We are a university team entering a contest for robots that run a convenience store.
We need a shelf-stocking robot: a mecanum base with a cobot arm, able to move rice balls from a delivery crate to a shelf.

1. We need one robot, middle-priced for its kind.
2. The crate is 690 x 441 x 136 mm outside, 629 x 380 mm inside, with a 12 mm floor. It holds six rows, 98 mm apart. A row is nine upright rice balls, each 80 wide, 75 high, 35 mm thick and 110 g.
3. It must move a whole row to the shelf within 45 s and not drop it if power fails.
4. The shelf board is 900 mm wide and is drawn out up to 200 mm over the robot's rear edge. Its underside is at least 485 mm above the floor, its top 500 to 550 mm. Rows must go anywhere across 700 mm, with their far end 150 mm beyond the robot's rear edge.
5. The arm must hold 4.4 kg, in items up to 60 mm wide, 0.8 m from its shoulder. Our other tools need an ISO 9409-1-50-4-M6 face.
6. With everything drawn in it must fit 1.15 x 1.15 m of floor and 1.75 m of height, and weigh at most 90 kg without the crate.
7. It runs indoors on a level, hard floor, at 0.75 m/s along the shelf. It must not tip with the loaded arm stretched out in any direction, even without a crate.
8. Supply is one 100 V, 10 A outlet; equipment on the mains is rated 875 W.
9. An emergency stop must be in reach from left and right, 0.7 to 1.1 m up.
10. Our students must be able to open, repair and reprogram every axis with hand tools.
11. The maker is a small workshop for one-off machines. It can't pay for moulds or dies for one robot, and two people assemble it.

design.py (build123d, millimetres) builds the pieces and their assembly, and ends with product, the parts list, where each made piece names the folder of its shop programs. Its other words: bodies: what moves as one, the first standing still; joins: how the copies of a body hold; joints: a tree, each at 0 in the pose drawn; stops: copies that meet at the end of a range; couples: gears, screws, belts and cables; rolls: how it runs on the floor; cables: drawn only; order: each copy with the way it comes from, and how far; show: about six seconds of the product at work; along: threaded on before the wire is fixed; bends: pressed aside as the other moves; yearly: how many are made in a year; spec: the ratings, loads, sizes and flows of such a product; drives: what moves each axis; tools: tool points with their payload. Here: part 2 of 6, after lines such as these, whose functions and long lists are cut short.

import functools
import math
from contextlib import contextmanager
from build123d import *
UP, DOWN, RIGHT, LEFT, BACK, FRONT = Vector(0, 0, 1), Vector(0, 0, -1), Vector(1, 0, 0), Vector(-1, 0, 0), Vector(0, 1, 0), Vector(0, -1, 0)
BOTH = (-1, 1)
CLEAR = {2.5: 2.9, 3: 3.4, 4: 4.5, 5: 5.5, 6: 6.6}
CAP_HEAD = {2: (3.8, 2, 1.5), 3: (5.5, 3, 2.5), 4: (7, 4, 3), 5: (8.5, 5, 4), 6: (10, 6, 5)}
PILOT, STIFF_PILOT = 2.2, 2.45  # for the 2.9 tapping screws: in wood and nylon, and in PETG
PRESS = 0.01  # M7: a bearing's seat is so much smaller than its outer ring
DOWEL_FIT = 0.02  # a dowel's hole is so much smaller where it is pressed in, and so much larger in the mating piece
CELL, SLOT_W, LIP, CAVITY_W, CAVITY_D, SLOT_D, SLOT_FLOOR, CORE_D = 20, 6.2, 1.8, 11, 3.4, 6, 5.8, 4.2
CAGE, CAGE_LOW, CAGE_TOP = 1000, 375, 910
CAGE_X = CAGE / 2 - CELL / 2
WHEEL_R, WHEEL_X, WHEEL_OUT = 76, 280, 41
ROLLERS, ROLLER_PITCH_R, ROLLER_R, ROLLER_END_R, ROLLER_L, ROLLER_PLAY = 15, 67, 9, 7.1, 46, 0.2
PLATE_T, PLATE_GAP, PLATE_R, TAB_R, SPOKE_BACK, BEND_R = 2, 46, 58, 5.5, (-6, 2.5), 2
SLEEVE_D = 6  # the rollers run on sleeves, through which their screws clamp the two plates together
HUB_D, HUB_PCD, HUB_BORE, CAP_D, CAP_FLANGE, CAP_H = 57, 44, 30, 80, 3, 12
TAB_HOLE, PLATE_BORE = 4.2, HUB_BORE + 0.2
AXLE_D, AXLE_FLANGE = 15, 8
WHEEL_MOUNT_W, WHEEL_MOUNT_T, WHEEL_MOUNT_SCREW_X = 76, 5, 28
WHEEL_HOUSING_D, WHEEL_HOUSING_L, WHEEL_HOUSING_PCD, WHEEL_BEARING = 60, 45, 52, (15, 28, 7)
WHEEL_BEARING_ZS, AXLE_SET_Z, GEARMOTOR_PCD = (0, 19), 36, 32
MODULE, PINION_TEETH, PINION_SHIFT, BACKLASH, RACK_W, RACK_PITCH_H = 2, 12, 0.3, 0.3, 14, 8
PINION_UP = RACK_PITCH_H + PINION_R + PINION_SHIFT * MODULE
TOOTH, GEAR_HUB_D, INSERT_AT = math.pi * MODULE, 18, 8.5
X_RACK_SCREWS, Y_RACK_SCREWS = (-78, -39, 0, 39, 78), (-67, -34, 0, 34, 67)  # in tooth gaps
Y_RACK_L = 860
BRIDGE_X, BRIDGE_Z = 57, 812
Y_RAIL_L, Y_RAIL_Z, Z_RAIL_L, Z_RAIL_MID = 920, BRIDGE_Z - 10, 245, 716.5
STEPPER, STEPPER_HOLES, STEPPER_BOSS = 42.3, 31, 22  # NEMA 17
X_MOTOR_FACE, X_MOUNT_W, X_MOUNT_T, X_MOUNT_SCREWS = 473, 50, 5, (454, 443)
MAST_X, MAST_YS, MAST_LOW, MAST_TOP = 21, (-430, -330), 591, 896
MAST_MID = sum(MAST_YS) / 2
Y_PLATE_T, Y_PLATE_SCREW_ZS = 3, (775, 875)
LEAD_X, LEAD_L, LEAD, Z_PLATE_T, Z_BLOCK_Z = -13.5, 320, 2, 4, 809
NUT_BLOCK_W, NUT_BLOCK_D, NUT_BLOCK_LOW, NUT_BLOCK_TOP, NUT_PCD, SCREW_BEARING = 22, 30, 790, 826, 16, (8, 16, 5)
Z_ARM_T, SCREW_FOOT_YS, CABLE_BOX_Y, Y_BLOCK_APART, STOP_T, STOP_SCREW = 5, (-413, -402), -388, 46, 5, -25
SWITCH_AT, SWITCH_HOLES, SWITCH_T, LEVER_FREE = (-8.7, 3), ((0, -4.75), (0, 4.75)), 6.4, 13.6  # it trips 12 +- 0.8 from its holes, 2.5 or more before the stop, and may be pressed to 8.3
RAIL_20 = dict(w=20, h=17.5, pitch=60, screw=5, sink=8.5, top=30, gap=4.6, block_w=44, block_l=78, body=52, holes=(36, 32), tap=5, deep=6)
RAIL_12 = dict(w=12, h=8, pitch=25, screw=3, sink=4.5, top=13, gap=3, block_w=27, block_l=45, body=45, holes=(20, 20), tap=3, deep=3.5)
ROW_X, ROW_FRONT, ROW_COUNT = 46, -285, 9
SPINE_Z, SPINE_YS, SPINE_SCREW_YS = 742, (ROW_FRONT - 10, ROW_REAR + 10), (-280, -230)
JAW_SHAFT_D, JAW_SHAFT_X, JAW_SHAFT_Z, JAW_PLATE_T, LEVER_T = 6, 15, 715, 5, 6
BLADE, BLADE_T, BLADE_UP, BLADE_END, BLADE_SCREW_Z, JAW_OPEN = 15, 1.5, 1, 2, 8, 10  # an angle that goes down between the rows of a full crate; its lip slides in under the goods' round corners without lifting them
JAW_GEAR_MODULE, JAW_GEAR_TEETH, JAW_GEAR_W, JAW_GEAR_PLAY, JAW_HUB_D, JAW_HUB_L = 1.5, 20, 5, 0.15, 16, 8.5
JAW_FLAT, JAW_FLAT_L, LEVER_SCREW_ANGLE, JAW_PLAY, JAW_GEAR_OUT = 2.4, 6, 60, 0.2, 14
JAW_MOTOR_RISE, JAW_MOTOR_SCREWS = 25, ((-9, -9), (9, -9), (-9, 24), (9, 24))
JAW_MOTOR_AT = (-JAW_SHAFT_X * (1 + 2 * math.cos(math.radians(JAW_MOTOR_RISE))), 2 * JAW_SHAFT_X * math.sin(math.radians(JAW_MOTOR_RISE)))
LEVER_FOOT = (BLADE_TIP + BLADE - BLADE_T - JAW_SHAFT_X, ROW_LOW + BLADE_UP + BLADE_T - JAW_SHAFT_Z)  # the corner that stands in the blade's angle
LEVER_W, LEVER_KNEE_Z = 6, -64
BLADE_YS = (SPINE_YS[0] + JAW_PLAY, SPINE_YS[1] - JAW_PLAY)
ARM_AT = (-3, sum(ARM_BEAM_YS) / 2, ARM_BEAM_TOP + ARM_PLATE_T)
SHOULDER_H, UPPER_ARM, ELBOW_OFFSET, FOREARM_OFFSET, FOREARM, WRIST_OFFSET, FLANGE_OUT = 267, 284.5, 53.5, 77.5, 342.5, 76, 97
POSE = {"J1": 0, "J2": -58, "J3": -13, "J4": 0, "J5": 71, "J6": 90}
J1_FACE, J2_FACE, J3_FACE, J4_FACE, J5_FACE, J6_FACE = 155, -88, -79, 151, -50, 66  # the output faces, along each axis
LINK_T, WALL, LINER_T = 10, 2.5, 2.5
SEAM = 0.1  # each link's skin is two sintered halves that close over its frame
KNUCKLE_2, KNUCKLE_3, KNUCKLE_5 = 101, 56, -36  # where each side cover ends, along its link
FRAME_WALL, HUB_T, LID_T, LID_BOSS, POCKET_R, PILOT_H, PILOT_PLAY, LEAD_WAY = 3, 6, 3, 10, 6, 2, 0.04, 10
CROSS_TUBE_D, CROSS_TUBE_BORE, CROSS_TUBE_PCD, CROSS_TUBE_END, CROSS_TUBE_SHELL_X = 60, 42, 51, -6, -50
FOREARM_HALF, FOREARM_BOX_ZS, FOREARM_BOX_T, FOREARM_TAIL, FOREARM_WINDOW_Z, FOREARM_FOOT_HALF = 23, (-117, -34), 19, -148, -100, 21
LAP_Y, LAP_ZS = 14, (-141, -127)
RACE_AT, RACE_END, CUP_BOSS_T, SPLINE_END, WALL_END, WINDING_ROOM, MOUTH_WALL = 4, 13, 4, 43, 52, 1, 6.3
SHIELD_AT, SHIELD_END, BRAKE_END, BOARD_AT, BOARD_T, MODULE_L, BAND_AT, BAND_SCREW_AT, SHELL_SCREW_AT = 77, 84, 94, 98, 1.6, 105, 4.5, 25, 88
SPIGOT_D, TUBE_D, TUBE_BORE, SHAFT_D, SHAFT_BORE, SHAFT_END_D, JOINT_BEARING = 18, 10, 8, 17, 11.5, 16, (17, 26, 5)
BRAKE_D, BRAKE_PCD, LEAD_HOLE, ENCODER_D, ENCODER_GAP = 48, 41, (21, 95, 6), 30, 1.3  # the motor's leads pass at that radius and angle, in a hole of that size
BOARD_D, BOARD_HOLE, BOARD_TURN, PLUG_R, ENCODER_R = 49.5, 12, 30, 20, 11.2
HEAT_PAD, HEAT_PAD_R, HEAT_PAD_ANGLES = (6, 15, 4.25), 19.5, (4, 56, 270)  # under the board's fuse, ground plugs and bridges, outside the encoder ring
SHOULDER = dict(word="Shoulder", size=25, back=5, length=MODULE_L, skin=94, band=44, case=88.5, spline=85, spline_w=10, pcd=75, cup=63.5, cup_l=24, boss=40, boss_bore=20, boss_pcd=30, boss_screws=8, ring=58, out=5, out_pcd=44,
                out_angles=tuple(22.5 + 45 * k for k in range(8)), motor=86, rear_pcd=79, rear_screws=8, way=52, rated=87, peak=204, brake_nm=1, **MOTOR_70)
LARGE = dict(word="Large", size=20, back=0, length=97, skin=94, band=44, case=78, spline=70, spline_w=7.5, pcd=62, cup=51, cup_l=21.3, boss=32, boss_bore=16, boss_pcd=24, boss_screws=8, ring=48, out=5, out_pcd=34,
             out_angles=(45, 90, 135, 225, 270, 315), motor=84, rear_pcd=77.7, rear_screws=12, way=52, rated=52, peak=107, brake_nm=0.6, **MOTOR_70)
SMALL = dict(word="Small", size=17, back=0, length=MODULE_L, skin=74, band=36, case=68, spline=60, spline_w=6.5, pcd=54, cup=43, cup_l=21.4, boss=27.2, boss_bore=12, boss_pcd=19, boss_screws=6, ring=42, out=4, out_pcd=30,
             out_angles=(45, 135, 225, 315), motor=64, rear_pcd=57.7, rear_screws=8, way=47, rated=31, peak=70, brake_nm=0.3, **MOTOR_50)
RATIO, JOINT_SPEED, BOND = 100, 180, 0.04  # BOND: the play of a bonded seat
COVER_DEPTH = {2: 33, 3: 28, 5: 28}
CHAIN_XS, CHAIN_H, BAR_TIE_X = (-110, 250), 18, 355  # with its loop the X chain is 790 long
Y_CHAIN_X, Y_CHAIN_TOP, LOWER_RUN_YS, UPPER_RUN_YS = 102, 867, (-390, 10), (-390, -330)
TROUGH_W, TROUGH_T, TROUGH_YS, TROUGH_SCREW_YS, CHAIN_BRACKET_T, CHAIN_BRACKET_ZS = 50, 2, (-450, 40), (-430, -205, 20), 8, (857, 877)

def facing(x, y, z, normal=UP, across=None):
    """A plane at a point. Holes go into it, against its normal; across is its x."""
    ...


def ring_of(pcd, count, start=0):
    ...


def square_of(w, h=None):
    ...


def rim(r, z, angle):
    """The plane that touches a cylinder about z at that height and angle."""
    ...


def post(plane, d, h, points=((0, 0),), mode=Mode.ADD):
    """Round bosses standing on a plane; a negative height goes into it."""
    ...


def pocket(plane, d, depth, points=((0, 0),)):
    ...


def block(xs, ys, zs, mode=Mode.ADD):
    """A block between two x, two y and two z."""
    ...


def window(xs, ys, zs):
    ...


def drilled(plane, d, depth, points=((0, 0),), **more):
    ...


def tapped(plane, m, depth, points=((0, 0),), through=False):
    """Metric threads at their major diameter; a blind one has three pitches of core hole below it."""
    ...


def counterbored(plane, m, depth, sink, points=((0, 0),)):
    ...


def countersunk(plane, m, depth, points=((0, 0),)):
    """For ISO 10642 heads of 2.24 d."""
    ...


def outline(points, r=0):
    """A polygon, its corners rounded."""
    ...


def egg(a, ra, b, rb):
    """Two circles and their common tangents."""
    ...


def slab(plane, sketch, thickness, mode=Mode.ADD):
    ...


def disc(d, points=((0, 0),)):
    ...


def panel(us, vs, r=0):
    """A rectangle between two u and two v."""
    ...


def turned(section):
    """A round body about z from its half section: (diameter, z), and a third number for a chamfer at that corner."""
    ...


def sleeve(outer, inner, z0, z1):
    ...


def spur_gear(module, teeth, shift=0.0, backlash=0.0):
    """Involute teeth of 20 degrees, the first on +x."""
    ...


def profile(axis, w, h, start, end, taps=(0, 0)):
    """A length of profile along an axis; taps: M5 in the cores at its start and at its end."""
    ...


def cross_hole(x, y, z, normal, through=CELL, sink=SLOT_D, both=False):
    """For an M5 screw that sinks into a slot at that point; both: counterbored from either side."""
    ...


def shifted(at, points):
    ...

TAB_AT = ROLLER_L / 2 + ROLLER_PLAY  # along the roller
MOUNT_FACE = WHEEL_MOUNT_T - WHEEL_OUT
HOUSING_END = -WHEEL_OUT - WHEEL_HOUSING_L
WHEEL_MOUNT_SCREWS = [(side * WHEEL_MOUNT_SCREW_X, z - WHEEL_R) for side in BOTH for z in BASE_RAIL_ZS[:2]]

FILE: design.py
def make_roller():
    with BuildPart() as roller:
        with BuildSketch(Plane.XZ):
            with BuildLine():
                Polyline((ROLLER_END_R, -ROLLER_L / 2), (SLEEVE_D / 2 + 0.05, -ROLLER_L / 2), (SLEEVE_D / 2 + 0.05, ROLLER_L / 2), (ROLLER_END_R, ROLLER_L / 2))
                ThreePointArc((ROLLER_END_R, ROLLER_L / 2), (ROLLER_R, 0), (ROLLER_END_R, -ROLLER_L / 2))
            make_face()
        revolve(axis=Axis.Z)
    return roller.part


def make_roller_sleeve():
    with BuildPart() as tube:
        sleeve(SLEEVE_D, TAB_HOLE, -TAB_AT, TAB_AT)
    return tube.part


def make_wheel_hub():
    with BuildPart() as hub:
        turned([(HUB_BORE, -PLATE_GAP / 2, 0.5), (HUB_D, -PLATE_GAP / 2, 0.5), (HUB_D, PLATE_GAP / 2, 0.5), (HUB_BORE, PLATE_GAP / 2, 0.5)])
        drilled(facing(0, 0, PLATE_GAP / 2), CLEAR[5], PLATE_GAP, ring_of(HUB_PCD, 6), through=True)
    return hub.part


WHEEL_FACE = PLATE_GAP / 2 + PLATE_T


def make_wheel_cap():
    top, pilot = WHEEL_FACE + CAP_H, HUB_BORE - 0.05
    with BuildPart() as cap:
        turned([(12, WHEEL_FACE - 7), (pilot, WHEEL_FACE - 7, 0.5), (pilot, WHEEL_FACE), (CAP_D, WHEEL_FACE), (CAP_D, WHEEL_FACE + CAP_FLANGE, 0.5), (HUB_D, WHEEL_FACE + CAP_FLANGE), (HUB_D, top, 0.5), (12, top)])
        counterbored(facing(0, 0, top), 5, CAP_H, 5, ring_of(HUB_PCD, 6))
    return cap.part


def make_wheel_axle():
    end, pilot, journal = -WHEEL_OUT - AXLE_SET_Z - 4, HUB_BORE - 0.05, AXLE_D + 0.01
    with BuildPart() as axle:
        turned([(8, 7 - WHEEL_FACE), (pilot, 7 - WHEEL_FACE, 0.5), (pilot, -WHEEL_FACE), (HUB_D, -WHEEL_FACE, 0.5), (HUB_D, -WHEEL_FACE - AXLE_FLANGE, 0.5), (18.5, -WHEEL_FACE - AXLE_FLANGE),
                (18.5, -WHEEL_OUT), (journal, -WHEEL_OUT), (journal, end, 0.5), (8, end)])
        tapped(facing(0, 0, -WHEEL_FACE), 5, AXLE_FLANGE, ring_of(HUB_PCD, 6), through=True)
        drilled(rim(journal / 2, -WHEEL_OUT - AXLE_SET_Z, 0), CLEAR[4], 5, through=True)
    return axle.part


def make_axle_collar():
    nose = -WHEEL_OUT - WHEEL_BEARING_ZS[1] - WHEEL_BEARING[2]
    with BuildPart() as collar:
        turned([(AXLE_D + 0.05, nose), (18.5, nose), (18.5, nose - 3), (24, nose - 3), (24, nose - 14, 0.5), (AXLE_D + 0.05, nose - 14)])
        tapped(rim(12, -WHEEL_OUT - AXLE_SET_Z, 0), 4, 6, through=True)
    return collar.part


def make_wheel_bearing_housing():
    seat, width = WHEEL_BEARING[1] - PRESS, WHEEL_BEARING[2]
    first, second = -WHEEL_OUT, -WHEEL_OUT - WHEEL_BEARING_ZS[1]
    with BuildPart() as housing:
        turned([(seat, first, 0.4), (WHEEL_HOUSING_D, first, 0.5), (WHEEL_HOUSING_D, HOUSING_END, 0.5), (41, HOUSING_END), (41, second - width - 1), (seat, second - width - 1, 0.4), (seat, second), (25, second), (25, first - width), (seat, first - width)])
        drilled(facing(0, 0, first), CLEAR[4], WHEEL_HOUSING_L, ring_of(WHEEL_HOUSING_PCD, 4, 45), through=True)
        drilled(rim(WHEEL_HOUSING_D / 2, -WHEEL_OUT - AXLE_SET_Z, -90), 6, 11, through=True)  # for the key of the set screw
    return housing.part


def make_wheel_mount():
    ys = [y for _, y in WHEEL_MOUNT_SCREWS]
    top = facing(0, 0, MOUNT_FACE)
    with BuildPart() as plate:
        slab(top, outline([(-WHEEL_MOUNT_W / 2, min(ys) - 10), (WHEEL_MOUNT_W / 2, min(ys) - 10), (WHEEL_MOUNT_W / 2, max(ys) + 10), (-WHEEL_MOUNT_W / 2, max(ys) + 10)], 5), -WHEEL_MOUNT_T)
        pocket(top, 25, WHEEL_MOUNT_T)
        pocket(top, CLEAR[5], WHEEL_MOUNT_T, WHEEL_MOUNT_SCREWS)
        tapped(top, 4, WHEEL_MOUNT_T, ring_of(WHEEL_HOUSING_PCD, 4, 45), through=True)
    return plate.part


def make_wheel_motor_plate():
    top = facing(0, 0, HOUSING_END)
    with BuildPart() as plate:
        post(top, WHEEL_HOUSING_D + 1, -WHEEL_MOUNT_T)
        pocket(top, 22.2, WHEEL_MOUNT_T)
        drilled(top, CLEAR[4], WHEEL_MOUNT_T, ring_of(WHEEL_HOUSING_PCD, 4, 45) + ring_of(GEARMOTOR_PCD, 4), through=True)
    return plate.part


def gear_motor_case(d, length, boss, pcd, m, shaft):
    with BuildPart() as case:
        turned([(shaft + 0.1, 2), (boss, 2), (boss, 0), (d, 0, 0.5), (d, -0.38 * length), (d - 1, -0.38 * length), (d - 1, -0.88 * length), (d - 4, -0.88 * length), (d - 4, -length, 1), (0, -length), (0, -12), (shaft + 0.1, -12)])
        pocket(Plane.XY, m, 2 * m, ring_of(pcd, 4))
    return case.part


def flatted_shaft(d, length, inside, flat_from):
    """The flat looks along +x."""
    with BuildPart() as shaft:
        turned([(0, -inside), (d, -inside), (d, length, 0.4), (0, length)])
        window((0.4 * d, d), (-d, d), (flat_from, length))
    return shaft.part


def make_wheel_motor():
    return gear_motor_case(42, 119, 22, GEARMOTOR_PCD, 4, 8)


def make_wheel_motor_shaft():
    return flatted_shaft(7.98, 22, 11.9, 6)


# ---------------------------------------------------------------- gantry
def rail_section(size, play=0.0):
    w, h = size["w"] / 2 + play, size["h"] + play
    side = [(w, 0), (w, 0.5 * size["h"] - play), (w - 0.12 * size["h"], 0.62 * size["h"] - play), (w - 0.12 * size["h"], 0.7 * size["h"] + play), (w, 0.82 * size["h"] + play), (w, h)]
    return outline(side + [(-y, z) for y, z in side[::-1]])


def guide_rail(size, length):
    count = int((length - 6) // size["pitch"]) + 1
    with BuildPart() as rail:
        slab(Plane.YZ.offset(-length / 2), rail_section(size), length)
        holes = [(size["pitch"] * (k - (count - 1) / 2), 0) for k in range(count)]
        pocket(facing(0, 0, size["h"]), CAP_HEAD[size["screw"]][0] + 0.5, size["sink"], holes)
        pocket(facing(0, 0, size["h"]), CLEAR[size["screw"]], size["h"], holes)
    return rail.part


def guide_block(size, start, end, inset=0.0):
    with BuildPart() as carriage:
        block((start, end), (inset - size["block_w"] / 2, size["block_w"] / 2 - inset), (size["gap"], size["top"] - inset))
        slab(Plane.YZ.offset(start), rail_section(size, 0.04), end - start, Mode.SUBTRACT)
        if not inset:
            pocket(facing(0, 0, size["top"]), size["tap"], size["deep"], square_of(*size["holes"]))
    return carriage.part


def make_x_rail():
    return guide_rail(RAIL_20, CAGE)


BALL_RETURNS = ((-16, 11), (16, 11))


def make_x_block():
    with BuildPart() as carriage:
        add(guide_block(RAIL_20, -RAIL_20["body"] / 2, RAIL_20["body"] / 2))
        pocket(Plane.YZ.offset(RAIL_20["body"] / 2), 6, RAIL_20["body"], BALL_RETURNS)
    return carriage.part


def make_x_block_end_caps():
    with BuildPart() as caps:
        add(guide_block(RAIL_20, -RAIL_20["block_l"] / 2, RAIL_20["block_l"] / 2, 0.5))
        window((-RAIL_20["body"] / 2, RAIL_20["body"] / 2), (-30, 30), (0, 40))
        post(Plane.YZ.offset(RAIL_20["body"] / 2), 6, -RAIL_20["body"], BALL_RETURNS)
        for side in BOTH:  # side ports for grease
            pocket(facing(0, side * (RAIL_20["block_w"] / 2 - 0.5), 23, BACK * side), 4, 2, [(k * (RAIL_20["body"] / 2 + 4.5), 0) for k in BOTH])
    return caps.part


def make_y_rail():
    return guide_rail(RAIL_12, Y_RAIL_L)


def make_z_rail():
    return guide_rail(RAIL_12, Z_RAIL_L)


def make_miniature_block():
    return guide_block(RAIL_12, -RAIL_12["body"] / 2, RAIL_12["body"] / 2)


def rack_teeth(module, start, end, pitch_line):
    """The toothed edge from start to end, with a gap at x = 0."""
    tooth, lean = math.pi * module, math.tan(math.radians(20)) * module
    tip, root = pitch_line + module, pitch_line - 1.25 * module
    points = [(start, tip)]
    for k in range(math.ceil(start / tooth + 0.45), math.floor(end / tooth - 0.45) + 1):
        points += [(k * tooth - tooth / 4 - lean, tip), (k * tooth - tooth / 4 + 1.25 * lean, root), (k * tooth + tooth / 4 - 1.25 * lean, root), (k * tooth + tooth / 4 + lean, tip)]
    return points + [(end, tip)]


def rack(length, screws):
    with BuildPart() as piece:
        slab(Plane.XZ.offset(-RACK_W / 2), outline([(-length / 2, 0), *rack_teeth(MODULE, -length / 2, length / 2, RACK_PITCH_H), (length / 2, 0)]), RACK_W)
        counterbored(facing(0, 0, RACK_PITCH_H + MODULE), 3, RACK_PITCH_H + MODULE, RACK_SINK, [(k * TOOTH, 0) for k in screws])
    return piece.part


RACK_SINK = RACK_PITCH_H + MODULE - 2.6


def make_x_rack():
    return rack(CAGE, X_RACK_SCREWS)


def make_y_rack():
    return rack(Y_RACK_L, Y_RACK_SCREWS)


def pinion(teeth, hub_from, teeth_from, width, shaft, screw_at):
    """On a flatted shaft; the flat and the set screw are at +x."""
    with BuildPart() as gear:
        post(facing(0, 0, hub_from), GEAR_HUB_D, teeth_from - hub_from)
        slab(Plane.XY.offset(teeth_from), teeth, width)
        with BuildSketch(Plane.XY.offset(hub_from)):
            Circle(shaft / 2 + 0.05)
            with Locations((0.4 * shaft + 0.05, 0)):
                Rectangle(shaft, shaft, align=(Align.MIN, Align.CENTER), mode=Mode.SUBTRACT)
        extrude(amount=teeth_from + width, mode=Mode.SUBTRACT)
        pocket(rim(INSERT_AT + 1, screw_at, 0), 4, 5)  # for a heat-set M3 insert
        pocket(rim(INSERT_AT, screw_at, 0), 3.2, INSERT_AT - 1)
    return gear.part


X_PINION_SCREW, Y_PINION_SCREW = 7.5, 11
Y_PLATE_X = MAST_X + 10


def make_x_pinion():
    return pinion(spur_gear(MODULE, PINION_TEETH, PINION_SHIFT, BACKLASH), 2.5, CAGE_X - X_MOTOR_FACE - RACK_W / 2, RACK_W, 5, X_PINION_SCREW)


def make_y_pinion():
    return pinion(spur_gear(MODULE, PINION_TEETH, PINION_SHIFT, BACKLASH), 4, BRIDGE_X - Y_PLATE_X - RACK_W / 2, RACK_W, 5, Y_PINION_SCREW)


def stepper_outline(corner):
    h = STEPPER / 2
    return outline([(h, corner - h), (h, h - corner), (h - corner, h), (corner - h, h), (-h, h - corner), (-h, corner - h), (corner - h, -h), (h - corner, -h)])


def stepper_caps(shaft):
    with BuildPart() as caps:
        for z in (0, -31):
            slab(Plane.XY.offset(z), stepper_outline(3), -9)
        post(facing(0, 0, 2), STEPPER_BOSS, -35)
        block((-8, 8), (STEPPER / 2, STEPPER / 2 + 5), (-39, -32))  # the socket
        pocket(facing(0, 0, 2), shaft + 0.1, 38)
        pocket(Plane.XY, 3, 5.5, square_of(STEPPER_HOLES))
    return caps.part


def make_stepper_caps():
    return stepper_caps(5)


def make_screw_stepper_caps():
    return stepper_caps(8)


def make_stepper_stack():
    with BuildPart() as stack:
        slab(Plane.XY.offset(-9), stepper_outline(5), -22)
        pocket(Plane.XY, STEPPER_BOSS, 40)
    return stack.part


def make_stepper_shaft():
    return flatted_shaft(5, 24, 35.9, 2.2)


def make_lead_screw():  # Tr8 x 2
    with BuildPart() as screw:
        turned([(0, -35.9), (8, -35.9), (8, LEAD_L, 0.6), (0, LEAD_L)])
    return screw.part


def make_lead_nut():
    with BuildPart() as nut:
        turned([(8, 3.5), (22, 3.5), (22, 0), (10.2, 0), (10.2, -11.5), (8, -11.5)])
        pocket(facing(0, 0, 3.5), 3.5, 3.5, ring_of(NUT_PCD, 4, 45))
    return nut.part


def make_bridge_beam():
    with BuildPart() as piece:
        profile("Y", 40, 20, -CAGE / 2, CAGE / 2, (1, 1))
    return piece.part


X_BLOCK_FACE = CAGE_TOP - 40 - RAIL_20["top"]
BRACKET_H, ANCHOR_SCREWS = 52, ((-5, -17), (5, -17))


def make_bridge_bracket():
    """Under an X block; the bridge beam comes in from +y."""
    beam = BRIDGE_Z - X_BLOCK_FACE
    with BuildPart() as bracket:
        slab(Plane.XZ.offset(-23), outline([(-26, 0), (34, 0), (34, -20), (27, -BRACKET_H), (-26, -BRACKET_H)]), 46)
        window((-10.1, 10.1), (-10, 23), (beam - 20.1, beam + 20.1))
        counterbored(facing(0, -23, beam, FRONT), 5, 13, 6, ((0, -10), (0, 10)))
        counterbored(facing(0, 0, -BRACKET_H, DOWN), 5, BRACKET_H, BRACKET_H - 20, square_of(*RAIL_20["holes"]))
        pocket(facing(0, 0, -BRACKET_H + 8), STIFF_PILOT, 8, ANCHOR_SCREWS)
    return bracket.part


def make_chain_anchor():
    with BuildPart() as anchor:
        block((-10, 26), (-23, 20), (-28, 0))
        window((-10, 26), (-10, 17), (-25, -3))
        pocket(facing(0, 0, -3), 6.5, 25, ANCHOR_SCREWS)
        pocket(Plane.XY, 3.1, 3, ANCHOR_SCREWS)
    return anchor.part


BRIDGE_TOP = BRIDGE_Z + 20
X_MOTOR_UP = CAGE_TOP + PINION_UP - BRIDGE_TOP


def make_x_motor_mount():
    """On the bridge beam; it reaches round the X block to stand behind the top beam."""
    w, face = X_MOUNT_W / 2, -X_MOTOR_FACE
    with BuildPart() as mount:
        with BuildSketch(Plane.XZ.offset(X_MOTOR_FACE)) as plate:
            with Locations((0, 40)):
                Rectangle(X_MOUNT_W, X_MOTOR_UP + 23 - 40, align=(Align.CENTER, Align.MIN))
            fillet(plate.vertices().group_by(Axis.Y)[-1], 6)
        extrude(amount=X_MOUNT_T)
        block((-w, w), (face - X_MOUNT_T, face + 12), (40, 48))
        block((-w, w), (face + 7, face + 12), (0, 48))
        block((-21, 21), (face + 7, face + 37), (0, 7))
        block((-w, w), (face + 7, face + 25), (0, 7))
        for x in (-w, w - 3.4):
            slab(Plane.YZ.offset(x), outline([(face + 7, 0), (face + 25, 0), (face + 25, 50), (face, 100), (face, 40), (face + 7, 40)]), 3.4)
        front = facing(0, face - X_MOUNT_T, X_MOTOR_UP, FRONT)
        pocket(front, STEPPER_BOSS + 0.4, X_MOUNT_T)
        pocket(front, CLEAR[3], X_MOUNT_T, square_of(STEPPER_HOLES))
        pocket(facing(0, 0, 7), CLEAR[5], 7, [(0, -y) for y in X_MOUNT_SCREWS])
    return mount.part


def make_end_stop():
    """It is met at x = 0; at the home end it carries the switch."""
    with BuildPart() as stop:
        slab(Plane.XY, outline([(STOP_SCREW - 8, -9), (0, -9), (0, 11), (STOP_SCREW - 8, 11)], 1), STOP_T)
        pocket(facing(STOP_SCREW, 0, STOP_T), CLEAR[5], STOP_T)
        tapped(facing(0, 0, STOP_T), 2, STOP_T, shifted(SWITCH_AT, SWITCH_HOLES), through=True)
    return stop.part


def make_home_switch():
    with BuildPart() as switch:
        block((-2.9, 7.3), (-9.9, 9.9), (0, SWITCH_T))
        for y in (-8, 0.8, 8):
            block((-9.3, -2.9), (y - 0.25, y + 0.25), (1.6, 4.8))
        pocket(facing(0, 0, SWITCH_T), 2.35, SWITCH_T, SWITCH_HOLES)
    return switch.part


def make_home_switch_lever():
    with BuildPart() as lever:
        slab(Plane.XY.offset(1.4), outline([(7.3, -9.2), (7.6, -9.2), (7.6, -7.8), (LEVER_FREE, 7), (LEVER_FREE - 0.3, 7), (7.3, -7.8)]), 3.6)
    return lever.part


def make_mast_upright():
    with BuildPart() as piece:
        profile("Z", 20, 20, MAST_LOW, MAST_TOP, (1, 1))
    return piece.part


def make_mast_tie():
    with BuildPart() as piece:
        profile("Y", 20, 20, MAST_YS[0] - 10, MAST_YS[1] + 10)
        for y in MAST_YS:
            cross_hole(0, y, -10, DOWN)
    return piece.part


Y_MOTOR_Z = BRIDGE_TOP + PINION_UP
Y_BLOCK_YS = [MAST_MID + side * Y_BLOCK_APART / 2 for side in BOTH]
Y_BLOCK_SCREWS = [p for y in Y_BLOCK_YS for p in shifted((y, Y_RAIL_Z), square_of(*RAIL_12["holes"]))]
Y_PLATE_SCREWS = [(y, z) for y in MAST_YS for z in Y_PLATE_SCREW_ZS]

def make_y_carriage_plate():
    front, rear, low, top = MAST_YS[0] - 10, MAST_YS[1] + 10, Y_PLATE_SCREW_ZS[0] - 10, Y_PLATE_SCREW_ZS[1] + 10
    face = Plane.YZ.offset(Y_PLATE_T)
    with BuildPart() as plate:
        slab(Plane.YZ, outline([(front, low), (rear, low), (rear, top), (front, top), (front, 845), (front + 17, 845), (front + 17, 800), (front, 800)], 2), Y_PLATE_T)
        pocket(face, STEPPER_BOSS + 0.3, Y_PLATE_T, [(MAST_MID, Y_MOTOR_Z)])
        pocket(face, CLEAR[3], Y_PLATE_T, shifted((MAST_MID, Y_MOTOR_Z), square_of(STEPPER_HOLES)) + Y_BLOCK_SCREWS)
        pocket(face, CLEAR[5], Y_PLATE_T, Y_PLATE_SCREWS)
    return plate.part


def make_z_motor_plate():
    face, x0, x1, y0 = facing(0, 0, Z_PLATE_T), LEAD_X - 22, MAST_X + 10, MAST_YS[0] - 22
    with BuildPart() as plate:
        slab(Plane.XY, outline([(x0, y0), (x1, y0), (x1, MAST_YS[1] + 10), (x1 - 20, MAST_YS[1] + 10), (x0, y0 + 46)], 3), Z_PLATE_T)
        pocket(face, STEPPER_BOSS + 0.3, Z_PLATE_T, [(LEAD_X, MAST_YS[0])])
        drilled(face, CLEAR[3], Z_PLATE_T, shifted((LEAD_X, MAST_YS[0]), square_of(STEPPER_HOLES)), through=True)
        pocket(face, CLEAR[5], Z_PLATE_T, [(MAST_X, y) for y in MAST_YS])
    return plate.part


Z_BLOCK_FACE = MAST_X - 10 - RAIL_12["top"]
Z_ARM_X = Z_BLOCK_FACE - NUT_BLOCK_W
Z_RAIL_LOW = Z_RAIL_MID - Z_RAIL_L / 2
CABLE_BOX_SCREWS = ((CABLE_BOX_Y - 10, 810), (CABLE_BOX_Y + 10, 810))


def make_nut_block():
    """Its origin is the nut's seat."""
    tall = NUT_BLOCK_TOP - NUT_BLOCK_LOW
    with BuildPart() as piece:
        block((Z_ARM_X - LEAD_X, Z_BLOCK_FACE - LEAD_X), (-NUT_BLOCK_D / 2, NUT_BLOCK_D / 2), (-tall, 0))
        drilled(Plane.XY, 10.3, tall, through=True)
        tapped(Plane.XY, 3, 6, ring_of(NUT_PCD, 4, 45))
        drilled(facing(Z_BLOCK_FACE - LEAD_X, 0, Z_BLOCK_Z - NUT_BLOCK_TOP, RIGHT), CLEAR[3], NUT_BLOCK_W, square_of(*RAIL_12["holes"]), through=True)
    return piece.part


def make_screw_foot():
    """The lead screw's lower bearing block; its origin is the top of the bearing seat."""
    wide = MAST_X - 10 - LEAD_X
    with BuildPart() as piece:
        block((Z_ARM_X - LEAD_X, wide), (-12, SCREW_FOOT_YS[1] - MAST_YS[0] + 7), (-22, 0))
        drilled(Plane.XY, 16 - PRESS, 5, flat=True, fit=True)
        drilled(Plane.XY, 13, 22, through=True)
        drilled(facing(wide, 0, MAST_LOW - 10 - Z_RAIL_LOW, RIGHT), CLEAR[5], MAST_X - 10 - Z_ARM_X, [(y - MAST_YS[0], 0) for y in SCREW_FOOT_YS], through=True)
    return piece.part


def make_z_arm():
    front, (near, far) = MAST_YS[0] - NUT_BLOCK_D / 2, SPINE_SCREW_YS
    with BuildPart() as arm:
        slab(Plane.YZ, outline([(front, NUT_BLOCK_LOW), (near - 55, NUT_BLOCK_LOW - 5), (near - 12, SPINE_Z - 12), (far + 12, SPINE_Z - 12), (far + 12, SPINE_Z + 14), (near - 30, NUT_BLOCK_TOP), (front, NUT_BLOCK_TOP)], 4), -Z_ARM_T)
        drilled(Plane.YZ, CLEAR[3], Z_ARM_T, shifted((MAST_YS[0], Z_BLOCK_Z), square_of(*RAIL_12["holes"])), through=True)
        pocket(Plane.YZ, CLEAR[5], Z_ARM_T, [(y, SPINE_Z) for y in SPINE_SCREW_YS])
        tapped(Plane.YZ, 3, Z_ARM_T, CABLE_BOX_SCREWS, through=True)
    return arm.part


def make_cable_box():
    """Holds the end of the gripper's lead."""
    with BuildPart() as box:
        block((-18, 0), (CABLE_BOX_Y - 16, CABLE_BOX_Y + 16), (792, 828))
        window((-15, 0), (CABLE_BOX_Y - 4, CABLE_BOX_Y + 4), (792, 828))
        counterbored(facing(-18, 0, 0, LEFT, FRONT), 3, 18, 14, [(-y, z) for y, z in CABLE_BOX_SCREWS])
    return box.part


def make_drag_chain(length):
    """A straight run, of links of 20 pitch, from its fixed end along -x."""
    with BuildPart() as chain:
        block((-length, 0), (-10, 10), (0, CHAIN_H))
        window((-length, 0), (-7.5, 7.5), (3, CHAIN_H - 2))
        for x in range(10 - length, 0, 20):
            window((x - 6, x + 6), (-7.5, 7.5), (CHAIN_H - 3, CHAIN_H))
            for side in BOTH:
                window((x - 0.6, x + 0.6), (side * 9, side * 10), (0, CHAIN_H))
        pocket(facing(-CHAIN_SCREW, 0, 3), CLEAR[5], 3)
    return chain.part


CHAIN_SCREW, TROUGH_X, TROUGH_Z = 10, BRIDGE_X + 10, BRIDGE_Z - 20


def make_chain_trough():
    """An angle on the bridge beam's side; the Y chain's lower run lies on it."""
    with BuildPart() as trough:
        block((0, TROUGH_W), TROUGH_YS, (0, TROUGH_T))
        block((0, TROUGH_T), TROUGH_YS, (0, CELL))
        drilled(facing(TROUGH_T, 0, CELL / 2, RIGHT), CLEAR[5], TROUGH_T, [(y, 0) for y in TROUGH_SCREW_YS], through=True)
        drilled(facing(Y_CHAIN_X - TROUGH_X, LOWER_RUN_YS[1] - CHAIN_SCREW, TROUGH_T), CLEAR[4], TROUGH_T, through=True)
    return trough.part


def make_chain_bracket():
    """On the mast's rear upright; it reaches over the bridge and carries the Y chain's moving end."""
    face, low, high = MAST_YS[1] + 10, CHAIN_BRACKET_ZS[0] - 10, CHAIN_BRACKET_ZS[1] + 10
    with BuildPart() as bracket:
        slab(Plane.XZ.offset(-face), outline([(MAST_X - 10, low), (Y_CHAIN_X + 10, low), (Y_CHAIN_X + 10, Y_CHAIN_TOP), (MAST_X + 30, Y_CHAIN_TOP), (MAST_X + 10, high), (MAST_X - 10, high)]), -CHAIN_BRACKET_T)
        block((Y_CHAIN_X - 10, Y_CHAIN_X + 10), (UPPER_RUN_YS[1] - 2 * CHAIN_SCREW, face), (Y_CHAIN_TOP - CHAIN_BRACKET_T, Y_CHAIN_TOP))
        pocket(Plane.XZ.offset(-face), CLEAR[5], CHAIN_BRACKET_T, [(MAST_X, z) for z in CHAIN_BRACKET_ZS])
        pocket(facing(Y_CHAIN_X, UPPER_RUN_YS[1] - CHAIN_SCREW, Y_CHAIN_TOP), CLEAR[4], CHAIN_BRACKET_T)
    return bracket.part


# ---------------------------------------------------------------- nine-item gripper: x and z from the middle between its shafts
SPINE_UP = SPINE_Z - JAW_SHAFT_Z
SPACER_L = ROW_X - 10 - Z_ARM_X
JAW_GEAR_Y, JAW_SHAFT_R, JAW_SHAFT_Y = SPINE_YS[1] + JAW_GEAR_OUT, (JAW_SHAFT_D - 0.05) / 2, SPINE_YS[0] - JAW_PLATE_T
LEVER_YS = [y + side * LEVER_T / 2 for y, side in zip(BLADE_YS, (1, -1))]
JAW_FLATS = [(y - JAW_SHAFT_Y - JAW_FLAT_L / 2, y - JAW_SHAFT_Y + JAW_FLAT_L / 2) for y in (*LEVER_YS, JAW_GEAR_Y - JAW_HUB_L / 2)]  # one under each set screw
JAW_TOOTH, JAW_GEAR_D = 360 / JAW_GEAR_TEETH, JAW_GEAR_MODULE * (JAW_GEAR_TEETH + 2)
GEAR_SCREW_ANGLE = JAW_TOOTH / 4  # so that the same gear meshes on the left and on the right shaft
JAW_GEAR_BLANK = [(JAW_SHAFT_D, -JAW_HUB_L), (JAW_HUB_D, -JAW_HUB_L), (JAW_HUB_D, 0), (JAW_GEAR_D, 0), (JAW_GEAR_D, JAW_GEAR_W), (JAW_SHAFT_D, JAW_GEAR_W)]


def make_gripper_spine():
    with BuildPart() as piece:
        profile("Y", 20, 20, *SPINE_YS, (1, 1))
    return piece.part


def make_gripper_spacer():
    with BuildPart() as spacer:
        turned([(CLEAR[5], 0), (16, 0, 0.4), (16, SPACER_L, 0.4), (CLEAR[5], SPACER_L)])
    return spacer.part


def jaw_plate(points):
    slab(Plane.XZ, outline(points, 4), -JAW_PLATE_T)
    pocket(Plane.XZ, CLEAR[5], JAW_PLATE_T, [(0, SPINE_UP)])
    drilled(Plane.XZ, JAW_SHAFT_D - 0.2, JAW_PLATE_T, [(side * JAW_SHAFT_X, 0) for side in BOTH], through=True, ream=JAW_SHAFT_D)


def make_front_jaw_plate():
    with BuildPart() as plate:
        jaw_plate([(-25, -10), (25, -10), (25, 10), (11, SPINE_UP + 10), (-11, SPINE_UP + 10), (-25, 10)])
    return plate.part


def make_rear_jaw_plate():
    with BuildPart() as plate:
        jaw_plate([(25, -10), (25, 10), (11, SPINE_UP + 10), (-11, SPINE_UP + 10), *shifted(JAW_MOTOR_AT, ((16, 31), (-16, 31), (-16, -16))), (-25, -10)])
        pocket(Plane.XZ, 10, JAW_PLATE_T, [JAW_MOTOR_AT])
        drilled(Plane.XZ, CLEAR[3], JAW_PLATE_T, shifted(JAW_MOTOR_AT, JAW_MOTOR_SCREWS), through=True)
    return plate.part


def make_jaw_shaft():
    with BuildPart() as shaft:
        post(Plane.XY, 2 * JAW_SHAFT_R, JAW_GEAR_Y + JAW_GEAR_W - JAW_SHAFT_Y)
        for zs in JAW_FLATS:
            window((-JAW_SHAFT_D, JAW_SHAFT_D), (JAW_FLAT, JAW_SHAFT_D), zs)
    return shaft.part


def make_jaw_lever():
    """It reaches round the goods."""
    out, low = LEVER_FOOT
    with BuildPart() as lever:
        slab(Plane.XY.offset(-LEVER_T / 2), egg((0, 0), 8, (out - LEVER_W / 2, LEVER_KNEE_Z), LEVER_W / 2) + panel((out - LEVER_W, out), (low, LEVER_KNEE_Z)), LEVER_T)
        drilled(facing(0, 0, LEVER_T / 2), JAW_SHAFT_D - 0.2, LEVER_T, through=True, ream=JAW_SHAFT_D)
        tapped(facing(out, low + BLADE_SCREW_Z, 0, RIGHT), 3, LEVER_W, through=True)
        tapped(rim(8, 0, LEVER_SCREW_ANGLE), 3, 6, through=True)
    return lever.part


def make_jaw_blade():
    """Its back is x = 0, and its lip points along +x."""
    half, screws = (BLADE_YS[1] - BLADE_YS[0]) / 2 + BLADE_END, [(side * (LEVER_YS[1] - LEVER_YS[0]) / 2, 0) for side in BOTH]
    with BuildPart() as blade:
        block((0, BLADE), (-half, half), (0, BLADE_T))
        block((0, BLADE_T), (-half, half), (0, BLADE))
        drilled(facing(0, 0, BLADE_T + BLADE_SCREW_Z, LEFT), CLEAR[3], BLADE_T, screws, through=True)
    return blade.part


def make_jaw_gear():
    with BuildPart() as gear:
        slab(Plane.XY, spur_gear(JAW_GEAR_MODULE, JAW_GEAR_TEETH, backlash=JAW_GEAR_PLAY), JAW_GEAR_W)
        post(Plane.XY, JAW_HUB_D, -JAW_HUB_L)
        pocket(facing(0, 0, JAW_GEAR_W), JAW_SHAFT_D, JAW_GEAR_W + JAW_HUB_L)
        tapped(rim(JAW_HUB_D / 2, -JAW_HUB_L / 2, GEAR_SCREW_ANGLE), 4, 6, through=True)
    return gear.part


def make_jaw_motor():
    """The worm box's face is z = 0; the motor stands on it along +y."""
    with BuildPart() as case:
        slab(Plane.XY, panel((-16, 16), (-15, 31), 2), -25)
        post(facing(0, 31, -12.5, BACK), 24.4, 31)
        pocket(Plane.XY, JAW_SHAFT_D + 0.1, 12)
        pocket(Plane.XY, 3, 6, JAW_MOTOR_SCREWS)
    return case.part


def make_jaw_motor_shaft():
    return flatted_shaft(JAW_SHAFT_D - 0.02, JAW_GEAR_OUT + JAW_GEAR_W, 11.9, 4)


# ---------------------------------------------------------------- the arm's skin
def eased(rows, count):
    """Rows at even steps, on curves through the given ones that never overshoot them."""
    steps = [(math.dist(a[0:2], b[0:2]) + math.dist(a[2:4], b[2:4])) / 2 for a, b in zip(rows, rows[1:])]
    rates = [[(v - u) / h for u, v in zip(a, b)] for a, b, h in zip(rows, rows[1:], steps)]
    slopes = [rates[0], *([2 * p * q / (p + q) if p * q > 0 else 0 for p, q in zip(a, b)] for a, b in zip(rates, rates[1:])), rates[-1]]
    out = []
    for i in range(count):
        s, k = i * sum(steps) / (count - 1), 0
        while k < len(steps) - 1 and s > steps[k]:
            s, k = s - steps[k], k + 1
        t, h = s / steps[k], steps[k]
        out.append([(1 + 2 * t) * (1 - t) ** 2 * a + t * (1 - t) ** 2 * h * p + t * t * (3 - 2 * t) * b + t * t * (t - 1) * h * q for a, b, p, q in zip(rows[k], rows[k + 1], slopes[k], slopes[k + 1])])
    return out


def half_outline(rows, k, side, inset):
    """The curve round one side of a section, so far inside the skin."""
    ax, az, bx, bz, y, half, full = rows[k]
    a, b = Vector(ax, y + side * SEAM, az), Vector(bx, y + side * SEAM, bz)
    across = (b - a).normalized()
    before, after = rows[max(k - 1, 0)], rows[min(k + 1, len(rows) - 1)]
    runs = [Vector(after[i] - before[i], 0, after[i + 1] - before[i + 1]).normalized() for i in (0, 2)]
    a, b = (end + across * (way * inset / max(run.cross(across).length, 0.7)) for end, way, run in zip((a, b), (1, -1), runs))
    points = []
    for c, s in ring_of(2, 24)[:13]:
        reach = (abs(c) ** full + abs(s) ** full) ** (-1 / full)
        points.append((a + b) / 2 + (b - a) * (c * reach / 2) + BACK * (side * (half - SEAM - inset) * s * reach))
    lead = BACK * (side * (points[1] - points[0]).length)
    return Edge.make_spline(points, [lead, -lead], parameters=list(range(13)), scale=False)


@functools.cache
def skin(rows, side, hollow=True):
    """Half a link's shell, lofted through its sections; or the solid body that ends in the middle of its wall."""
    rows, sections = eased(rows, 2 * len(rows) - 2), []
    for k in range(len(rows)):
        if hollow:
            outer, inner = half_outline(rows, k, side, 0), half_outline(rows, k, side, WALL)
            sections.append(Wire([outer, Edge.make_line(outer @ 1, inner @ 1), inner, Edge.make_line(inner @ 0, outer @ 0)]))
        else:
            middle = half_outline(rows, k, side, WALL / 2)
            sections.append(Wire([middle, Edge.make_line(middle @ 1, middle @ 0)]))
    return Solid.make_loft(sections)


# Each side cover's outline, as y and z of its two ends and their radii
COVER_ENDS = {2: ((0, 0), 47, (0, KNUCKLE_2), 47), 3: ((0, 0), 47, (-FOREARM_OFFSET, KNUCKLE_3), 41), 5: ((0, 0), 37, (-WRIST_OFFSET, KNUCKLE_5), 37)}
COVER_FACE = {2: J2_FACE, 3: J3_FACE, 5: J5_FACE}


def cover_body(link, wall=0.0):
    a, ra, b, rb = COVER_ENDS[link]
    with BuildPart() as body:
        slab(Plane.YZ.offset(COVER_FACE[link]), egg(a, ra - wall, b, rb - wall), wall - COVER_DEPTH[link])
        fillet(body.faces().sort_by(Axis.X)[0].edges(), COVER_DEPTH[link] - 4 - wall)
    return body.part


# The links' frames: x across the arm, z along the link
FOOT = Pos(*ARM_AT)
LINK_1 = FOOT * Pos(0, 0, SHOULDER_H)
LINK_2 = LINK_1 * Rot(-POSE["J2"], 0, 0)
LINK_3 = LINK_2 * Pos(0, ELBOW_OFFSET, UPPER_ARM) * Rot(-180 - POSE["J3"], 0, 0)
LINK_4 = LINK_3 * Pos(0, -FOREARM_OFFSET, FOREARM)
LINK_5 = LINK_4 * Rot(-POSE["J5"], 0, 0)
HAND = LINK_5 * Pos(0, -WRIST_OFFSET, FLANGE_OUT) * Rot(0, 0, POSE["J6"])


# ---------------------------------------------------------------- joint modules: z is the axis, the output face is z = 0, the motor lies toward -z
def case_screws(size):
    return ring_of(size["pcd"], 12)


def output_screws(size):
    return [ring_of(size["out_pcd"], 1, angle)[0] for angle in size["out_angles"]]


def output_dowel(size):
    return [(-size["out_pcd"] / 2, 0)]


def cup_screws(size):
    return ring_of(size["boss_pcd"], size["boss_screws"], 180 / size["boss_screws"])


def spline_at(size):
    return SPLINE_END - size["spline_w"]


def cup_at(size):
    return spline_at(size) + size["back"] - size["cup_l"]


def stack_zs(size):
    first = -WALL_END - WINDING_ROOM - size["winding"]
    return first, first - size["stack"]


def shield_back(size):
    """How far the motor's length sets back the end shield and all behind it."""
    return size["winding"] + WINDING_ROOM - stack_zs(size)[1] - SHIELD_AT


def shaft_flats(size):
    """Each from its shoulder to its end."""
    return (0.5 - SPLINE_END, -SHAFT_FRONT), (-SHIELD_END - shield_back(size), -SHAFT_REAR - shield_back(size))


def shield_d(size):
    return mouth_d(size) - 0.03


def rear_screws(size):
    return ring_of(size["rear_pcd"], size["rear_screws"], 180 / size["rear_screws"])


def rear_dowel(size):
    return [(size["rear_pcd"] / 2, 0)]


def mouth_d(size):
    return size["motor"] - 2 * MOUTH_WALL


BAND_ANGLES, SHIELD_ANGLES, SHELL_ANGLES, BRAKE_SCREWS = (45, 225), (30, 210), (90, 270), ring_of(BRAKE_PCD, 3)
LEAD_SPOT = ring_of(2 * LEAD_HOLE[0], 1, LEAD_HOLE[1])
BOARD_FRAME = facing(0, 0, -BOARD_AT, DOWN).location * Rot(0, 0, BOARD_TURN)
BOARD_SCREWS, BOARD_NOTCH = ring_of(BRAKE_PCD, 3, -BOARD_TURN), -LEAD_HOLE[1] - BOARD_TURN
SHIELD_SCREW_AT, SHAFT_FRONT, SHAFT_REAR, ROTOR_OUT = (SHIELD_AT + SHIELD_END) / 2, 32, 96.5, 2
SHAFT_FLAT = 7.2  # from the axis


def make_output_ring(size):
    """A spigot on each face: one centres the link, the other the flexspline."""
    back, pilot = -cup_at(size), size["boss_bore"] - 0.01
    with BuildPart() as ring:
        turned([(TUBE_D + BOND, 3), (SPIGOT_D - 0.03, 3, 0.4), (SPIGOT_D - 0.03, 0), (size["ring"], 0, 0.4), (size["ring"], -RACE_END), (size["boss"], -RACE_END), (size["boss"], back), (pilot, back), (pilot, back - 3, 0.3), (TUBE_D + BOND, back - 3)])
        pocket(Plane.XY, size["out"], 8, output_screws(size))
        pocket(Plane.XY, 3, 5, output_dowel(size))
        pocket(facing(0, 0, back + 7), 5, 7, cup_screws(size))
    return ring.part


def make_outer_race(size):
    with BuildPart() as race:
        sleeve(size["spline"], size["ring"] + 0.1, -RACE_END, -RACE_AT)
        pocket(facing(0, 0, -RACE_AT), CLEAR[3], RACE_END - RACE_AT, case_screws(size))
    return race.part


def make_flexspline(size):
    boss, bore, cup, floor = size["boss"], size["boss_bore"], size["cup"], -cup_at(size)
    end = 0.5 - SPLINE_END - size["back"]
    with BuildPart() as flexspline:
        turned([(bore, floor), (cup, floor, 0.5), (cup, end), (cup - 1.4, end), (cup - 1.4, floor - 0.7), (boss, floor - 0.7), (boss, floor - CUP_BOSS_T), (bore, floor - CUP_BOSS_T)])
        pocket(facing(0, 0, floor), CLEAR[5], CUP_BOSS_T, cup_screws(size))
    return flexspline.part


def make_circular_spline(size):
    with BuildPart() as spline:
        sleeve(size["spline"], size["cup"] + 0.2, -SPLINE_END, -spline_at(size))
        pocket(facing(0, 0, -spline_at(size)), CLEAR[3], size["spline_w"], case_screws(size))
    return spline.part


def make_wave_generator(size):
    cam, face, end = size["cup"] - 1.6, -spline_at(size), 0.5 - SPLINE_END
    with BuildPart() as generator:
        turned([(SHAFT_END_D, -SHAFT_FRONT), (22, -SHAFT_FRONT), (22, face), (cam - 10, face), (cam - 10, face - 2), (cam - 3, face - 2), (cam - 3, face), (cam, face, 0.4), (cam, end), (SHAFT_END_D, end)])
        block((-4, 4), (SHAFT_FLAT + BOND, 9), (-SHAFT_FRONT, end))
    return generator.part


def make_gear_housing(size):
    seat, room, spline, end = size["spline"] + 0.01, size["cup"] + 4, spline_at(size) + size["back"], -SPLINE_END - 3 - size["back"]
    with BuildPart() as housing:
        turned([(seat, -BAND_AT, 0.4), (size["case"], -BAND_AT, 0.4), (size["case"], end, 0.4), (seat, end, 0.4), (seat, -spline), (room, -spline), (room, -RACE_END), (seat, -RACE_END)])
        drilled(facing(0, 0, -RACE_END), CLEAR[3], spline - RACE_END, case_screws(size), through=True)
        for angle in BAND_ANGLES:
            tapped(rim(size["case"] / 2, -BAND_SCREW_AT, angle), 3, 6)  # blind, to keep the grease in
    return housing.part


def make_motor_housing(size):
    spigot, stator, seat, width = size["spline"] - 0.03, size["stator"] + BOND, JOINT_BEARING[1] - PRESS, JOINT_BEARING[2]
    mouth, rear, shield = mouth_d(size), size["back"] - size["length"], -SHIELD_AT - shield_back(size)
    ledge, room = stack_zs(size)[0], size["stator"] - 2 * size["ledge"]
    through = size["pcd"] < room  # the case screws stand over the windings, and thread locker seals them
    with BuildPart() as housing:
        turned([(seat, -SPLINE_END, 0.3), (spigot, -SPLINE_END, 0.4), (spigot, -SPLINE_END - 3.2), (size["motor"], -SPLINE_END - 3.2), (size["motor"], rear, 0.4), (mouth, rear, 0.3),
                (mouth, shield), (stator, shield, 0.25), (stator, ledge), (room, ledge), (room, -WALL_END), (seat, -WALL_END, 0.3), (seat, width - WALL_END),
                (23, width - WALL_END), (23, -SPLINE_END - 3), (seat, -SPLINE_END - 3)])
        tapped(facing(0, 0, -SPLINE_END), 3, WALL_END - SPLINE_END if through else 7, case_screws(size), through)
        tapped(facing(0, 0, rear, DOWN), 3, 8, rear_screws(size))
        drilled(facing(0, 0, rear, DOWN), 2.9, 6.5, rear_dowel(size), ream=3 - DOWEL_FIT)
        for z, angles in ((SHIELD_SCREW_AT + shield_back(size), SHIELD_ANGLES), (SHELL_SCREW_AT, SHELL_ANGLES)):
            for angle in angles:
                tapped(rim(size["motor"] / 2, -z, angle), 3, 7, through=True)
    return housing.part


def make_end_shield(size):
    outside, seat, width = shield_d(size), JOINT_BEARING[1] - PRESS, JOINT_BEARING[2]
    with BuildPart() as shield:
        turned([(seat, -SHIELD_AT, 0.3), (outside, -SHIELD_AT, 0.25), (outside, -SHIELD_END, 0.4), (23, -SHIELD_END), (23, -SHIELD_AT - width), (seat, -SHIELD_AT - width)])
        tapped(facing(0, 0, -SHIELD_AT), 3, SHIELD_END - SHIELD_AT, BRAKE_SCREWS, through=True)
        drilled(facing(0, 0, -SHIELD_AT), LEAD_HOLE[2], SHIELD_END - SHIELD_AT, LEAD_SPOT, through=True)
    return shield.part


def make_rotor_shaft(size):
    """Wave generator and brake disc are bonded to its ends, and driven by their flats."""
    end, journal, seat = SHAFT_END_D - BOND, SHAFT_D + 0.01, size["rotor"] - BOND
    first, last = stack_zs(size)[0] + ROTOR_OUT, stack_zs(size)[1] - ROTOR_OUT
    shield, brake, rear = (-depth - shield_back(size) for depth in (SHIELD_AT, SHIELD_END, SHAFT_REAR))
    with BuildPart() as shaft:
        turned([(SHAFT_BORE, -SHAFT_FRONT), (end, -SHAFT_FRONT, 0.4), (end, 0.5 - SPLINE_END), (journal, 0.5 - SPLINE_END), (journal, -WALL_END), (19.5, -WALL_END), (19.5, first + 2), (size["rotor"] + 3, first + 2),
                (size["rotor"] + 3, first), (seat, first), (seat, last, 0.4), (19.5, last), (19.5, shield), (journal, shield), (journal, brake), (end, brake), (end, rear, 0.4), (SHAFT_BORE, rear)])
        for zs in shaft_flats(size):
            window((-8, 8), (SHAFT_FLAT, SHAFT_D), zs)
    return shaft.part


def make_stator(size):
    outer, inner, winding, (first, last) = size["stator"] - 4, size["gap"] + 2.6, size["winding"], stack_zs(size)
    with BuildPart() as stator:
        turned([(size["gap"], first), (inner, first), (inner, first + winding, 1.2), (outer, first + winding, 1.2), (outer, first), (size["stator"], first),
                (size["stator"], last), (outer, last), (outer, last - winding, 1.2), (inner, last - winding, 1.2), (inner, last), (size["gap"], last)])
    return stator.part


def make_rotor(size):
    first, last = stack_zs(size)
    with BuildPart() as rotor:
        sleeve(size["gap"] - 1.2, size["rotor"], last - ROTOR_OUT, first + ROTOR_OUT)
    return rotor.part


def make_joint_band(size):
    first, last, fit = -BAND_AT, -BAND_AT - size["band"], size["case"] + 0.1
    inside = [(size["skin"] - 4, last), (size["skin"] - 4, -BAND_SCREW_AT - 6), (fit, -BAND_SCREW_AT - 6), (fit, 6 - BAND_SCREW_AT), (size["skin"] - 4, 6 - BAND_SCREW_AT), (size["skin"] - 4, first)]
    with BuildPart() as band:
        turned([(size["skin"], first, 0.4), (size["skin"], last, 0.4), *(inside if size is LARGE else [(fit, last), (fit, first)])])
        for angle in BAND_ANGLES:
            countersunk(rim(size["skin"] / 2, -BAND_SCREW_AT, angle), 3, (size["skin"] - fit) / 2 + 0.5)
    return band.part


def make_cable_tube(motor):
    with BuildPart() as tube:
        sleeve(TUBE_D, TUBE_BORE, 1 - MODULE_L - shield_back(motor), 3)
    return tube.part


def make_shaft_seal():
    with BuildPart() as seal:
        turned([(26, -SPLINE_END), (26, -SPLINE_END - 3), (SHAFT_D + 0.01, -SPLINE_END - 3), (SHAFT_D + 0.01, -SPLINE_END - 1.5), (20, -SPLINE_END - 2), (24, -SPLINE_END - 2), (24, -SPLINE_END)])
    return seal.part


def make_v_ring():
    """Drawn free: it is stretched over the cable tube, and its lip presses on the rotor shaft's end and shuts the gap between the two."""
    with BuildPart() as ring:
        turned([(d, z - SHAFT_FRONT) for d, z in ((TUBE_D - 1, 4.5), (13.5, 4.5), (13.5, 2), (11.5, 2), (14, 0.1), (13.6, -0.4), (TUBE_D - 1, 1.5))])
    return ring.part


def make_lead_bush():
    with BuildPart() as bush:
        sleeve(LEAD_HOLE[2] + 0.3, 4.6, -SHIELD_END, -SHIELD_AT)
    return bush.part


def make_cable_bush(t):
    """In the pilot bore of a hub that is so thick; the trunk bends over its mouth."""
    with BuildPart() as bush:
        turned([(9, 3.5), (SPIGOT_D + 0.4, 3.5, 0.5), (SPIGOT_D + 0.4, t), (21, t), (21, t + 1), (16, t + 1), (11, t - 2)])
    return bush.part


def make_lead_grommet():
    """In a side arm's floor, where the trunk leaves it."""
    with BuildPart() as grommet:
        turned([(7, 0), (LEAD_WAY + 0.4, 0, 0.5), (LEAD_WAY + 0.4, HUB_T), (12, HUB_T), (12, HUB_T + 1), (9, HUB_T + 1), (7, HUB_T - 1)])
    return grommet.part


def make_brake_magnet():
    with BuildPart() as magnet:
        turned([(22.5, -SHIELD_END), (BRAKE_D, -SHIELD_END), (BRAKE_D, -BRAKE_END), (22.5, -BRAKE_END), (22.5, -SHIELD_END - 3.9), (34.5, -SHIELD_END - 3.9), (34.5, -SHIELD_END - 1.6), (22.5, -SHIELD_END - 1.6)])
        pocket(facing(0, 0, -SHIELD_END), CLEAR[3], BRAKE_END - SHIELD_END, BRAKE_SCREWS)
        pocket(facing(0, 0, -SHIELD_END), 6.6, BRAKE_END - SHIELD_END, LEAD_SPOT)
    return magnet.part


def make_brake_disc():
    with BuildPart() as disc:
        sleeve(22, SHAFT_END_D, 1 - BRAKE_END, -SHIELD_END)
        sleeve(34, 21, -SHIELD_END - 3.8, -SHIELD_END - 1.7)
        block((-4, 4), (SHAFT_FLAT + BOND, 9), (1 - BRAKE_END, -SHIELD_END))
    return disc.part


def make_motor_encoder_ring():
    with BuildPart() as ring:
        sleeve(ENCODER_D, SHAFT_END_D, ENCODER_GAP - BOARD_AT, ENCODER_GAP + 2 - BOARD_AT)
    return ring.part


def make_output_encoder_ring():
    face = -BOARD_AT - BOARD_T - ENCODER_GAP
    with BuildPart() as ring:
        turned([(TUBE_D + BOND, face), (ENCODER_D, face), (ENCODER_D, face - 2), (14, face - 2), (14, 1 - MODULE_L), (TUBE_D + BOND, 1 - MODULE_L)])
    return ring.part


def drive_board_outline():
    """With a notch for the motor's leads."""
    return disc(BOARD_D) - Rot(0, 0, BOARD_NOTCH) * panel((LEAD_HOLE[0] - 2.5, BOARD_D), (-2.5, 2.5), 2)


def make_drive_board():
    with BuildPart() as board:
        slab(Plane.XY, drive_board_outline(), BOARD_T)
        pocket(facing(0, 0, BOARD_T), BOARD_HOLE, BOARD_T)
        pocket(facing(0, 0, BOARD_T), 3.2, BOARD_T, BOARD_SCREWS)
    return board.part


def make_thermal_pad():
    """Drawn free: it sticks to the brake's magnet, the drive board squeezes it, and it leads the board's heat to the housing."""
    with BuildPart() as pad:
        Box(*HEAT_PAD, align=(Align.CENTER, Align.CENTER, Align.MIN))
    return pad.part


def make_board_spacer():
    with BuildPart() as spacer:
        sleeve(6, 3.2, 0, BOARD_AT - BRAKE_END)
    return spacer.part


# ---------------------------------------------------------------- the arm's frame, each piece in its link's coordinates
J1_Z, J4_Z = J1_FACE - SHOULDER_H, J4_FACE - FOREARM
UPRIGHT_X, ELBOW_X, WRIST_X = J2_FACE + MODULE_L, J3_FACE + LARGE["length"], J5_FACE + MODULE_L
CROSS = {3: dict(y=-FOREARM_OFFSET, top=J4_FACE - MODULE_L, rise=30, dowel_y=17), 5: dict(y=-WRIST_OFFSET, top=J6_FACE - MODULE_L, rise=18, dowel_y=10)}
HUBS = {2: SHOULDER, 3: LARGE, 5: SMALL}  # the module on whose output each side arm sits
CROSS_TUBE_SCREWS, CROSS_TUBE_DOWELS = ring_of(CROSS_TUBE_PCD, 8, 22.5), ring_of(CROSS_TUBE_PCD, 2, 90)  # y and z
LAP_SCREWS, LAP_DOWELS = [(side * LAP_Y, z) for side in BOTH for z in LAP_ZS], [(side * LAP_Y, sum(LAP_ZS) / 2) for side in BOTH]

FOREARM_LID_SCREWS = [(side * (FOREARM_HALF - LID_BOSS / 2), z) for side in BOTH for z in (FOREARM_BOX_ZS[0] + LID_BOSS / 2, sum(FOREARM_BOX_ZS) / 2, FOREARM_BOX_ZS[1] - LID_BOSS / 2)]


def output_seat(plane, size, depth=LINK_T):
    """Pilot bore, dowel hole and screw holes of a piece that sits on a module's output; plane: the face that bears on it, x as the module's."""
    drilled(plane, SPIGOT_D - 0.3, depth, through=True, ream=SPIGOT_D)
    drilled(plane, 2.9, depth, output_dowel(size), through=True, ream=3.03)
    drilled(plane, CLEAR[size["out"]], depth, output_screws(size), through=True)


def dowel_holes(plane, points, depth, tight=False, through=True):
    """For the 5 x 12 dowels that carry a link's torque from piece to piece."""
    drilled(plane, 4.8, depth, points, through=through, ream=5 + DOWEL_FIT * (-1 if tight else 1))


def from_left(x):
    """A plane that looks along -x; it takes y and z mirrored."""
    return facing(x, 0, 0, LEFT, FRONT)


def mirrored(points):
    return [(-y, z) for y, z in points]
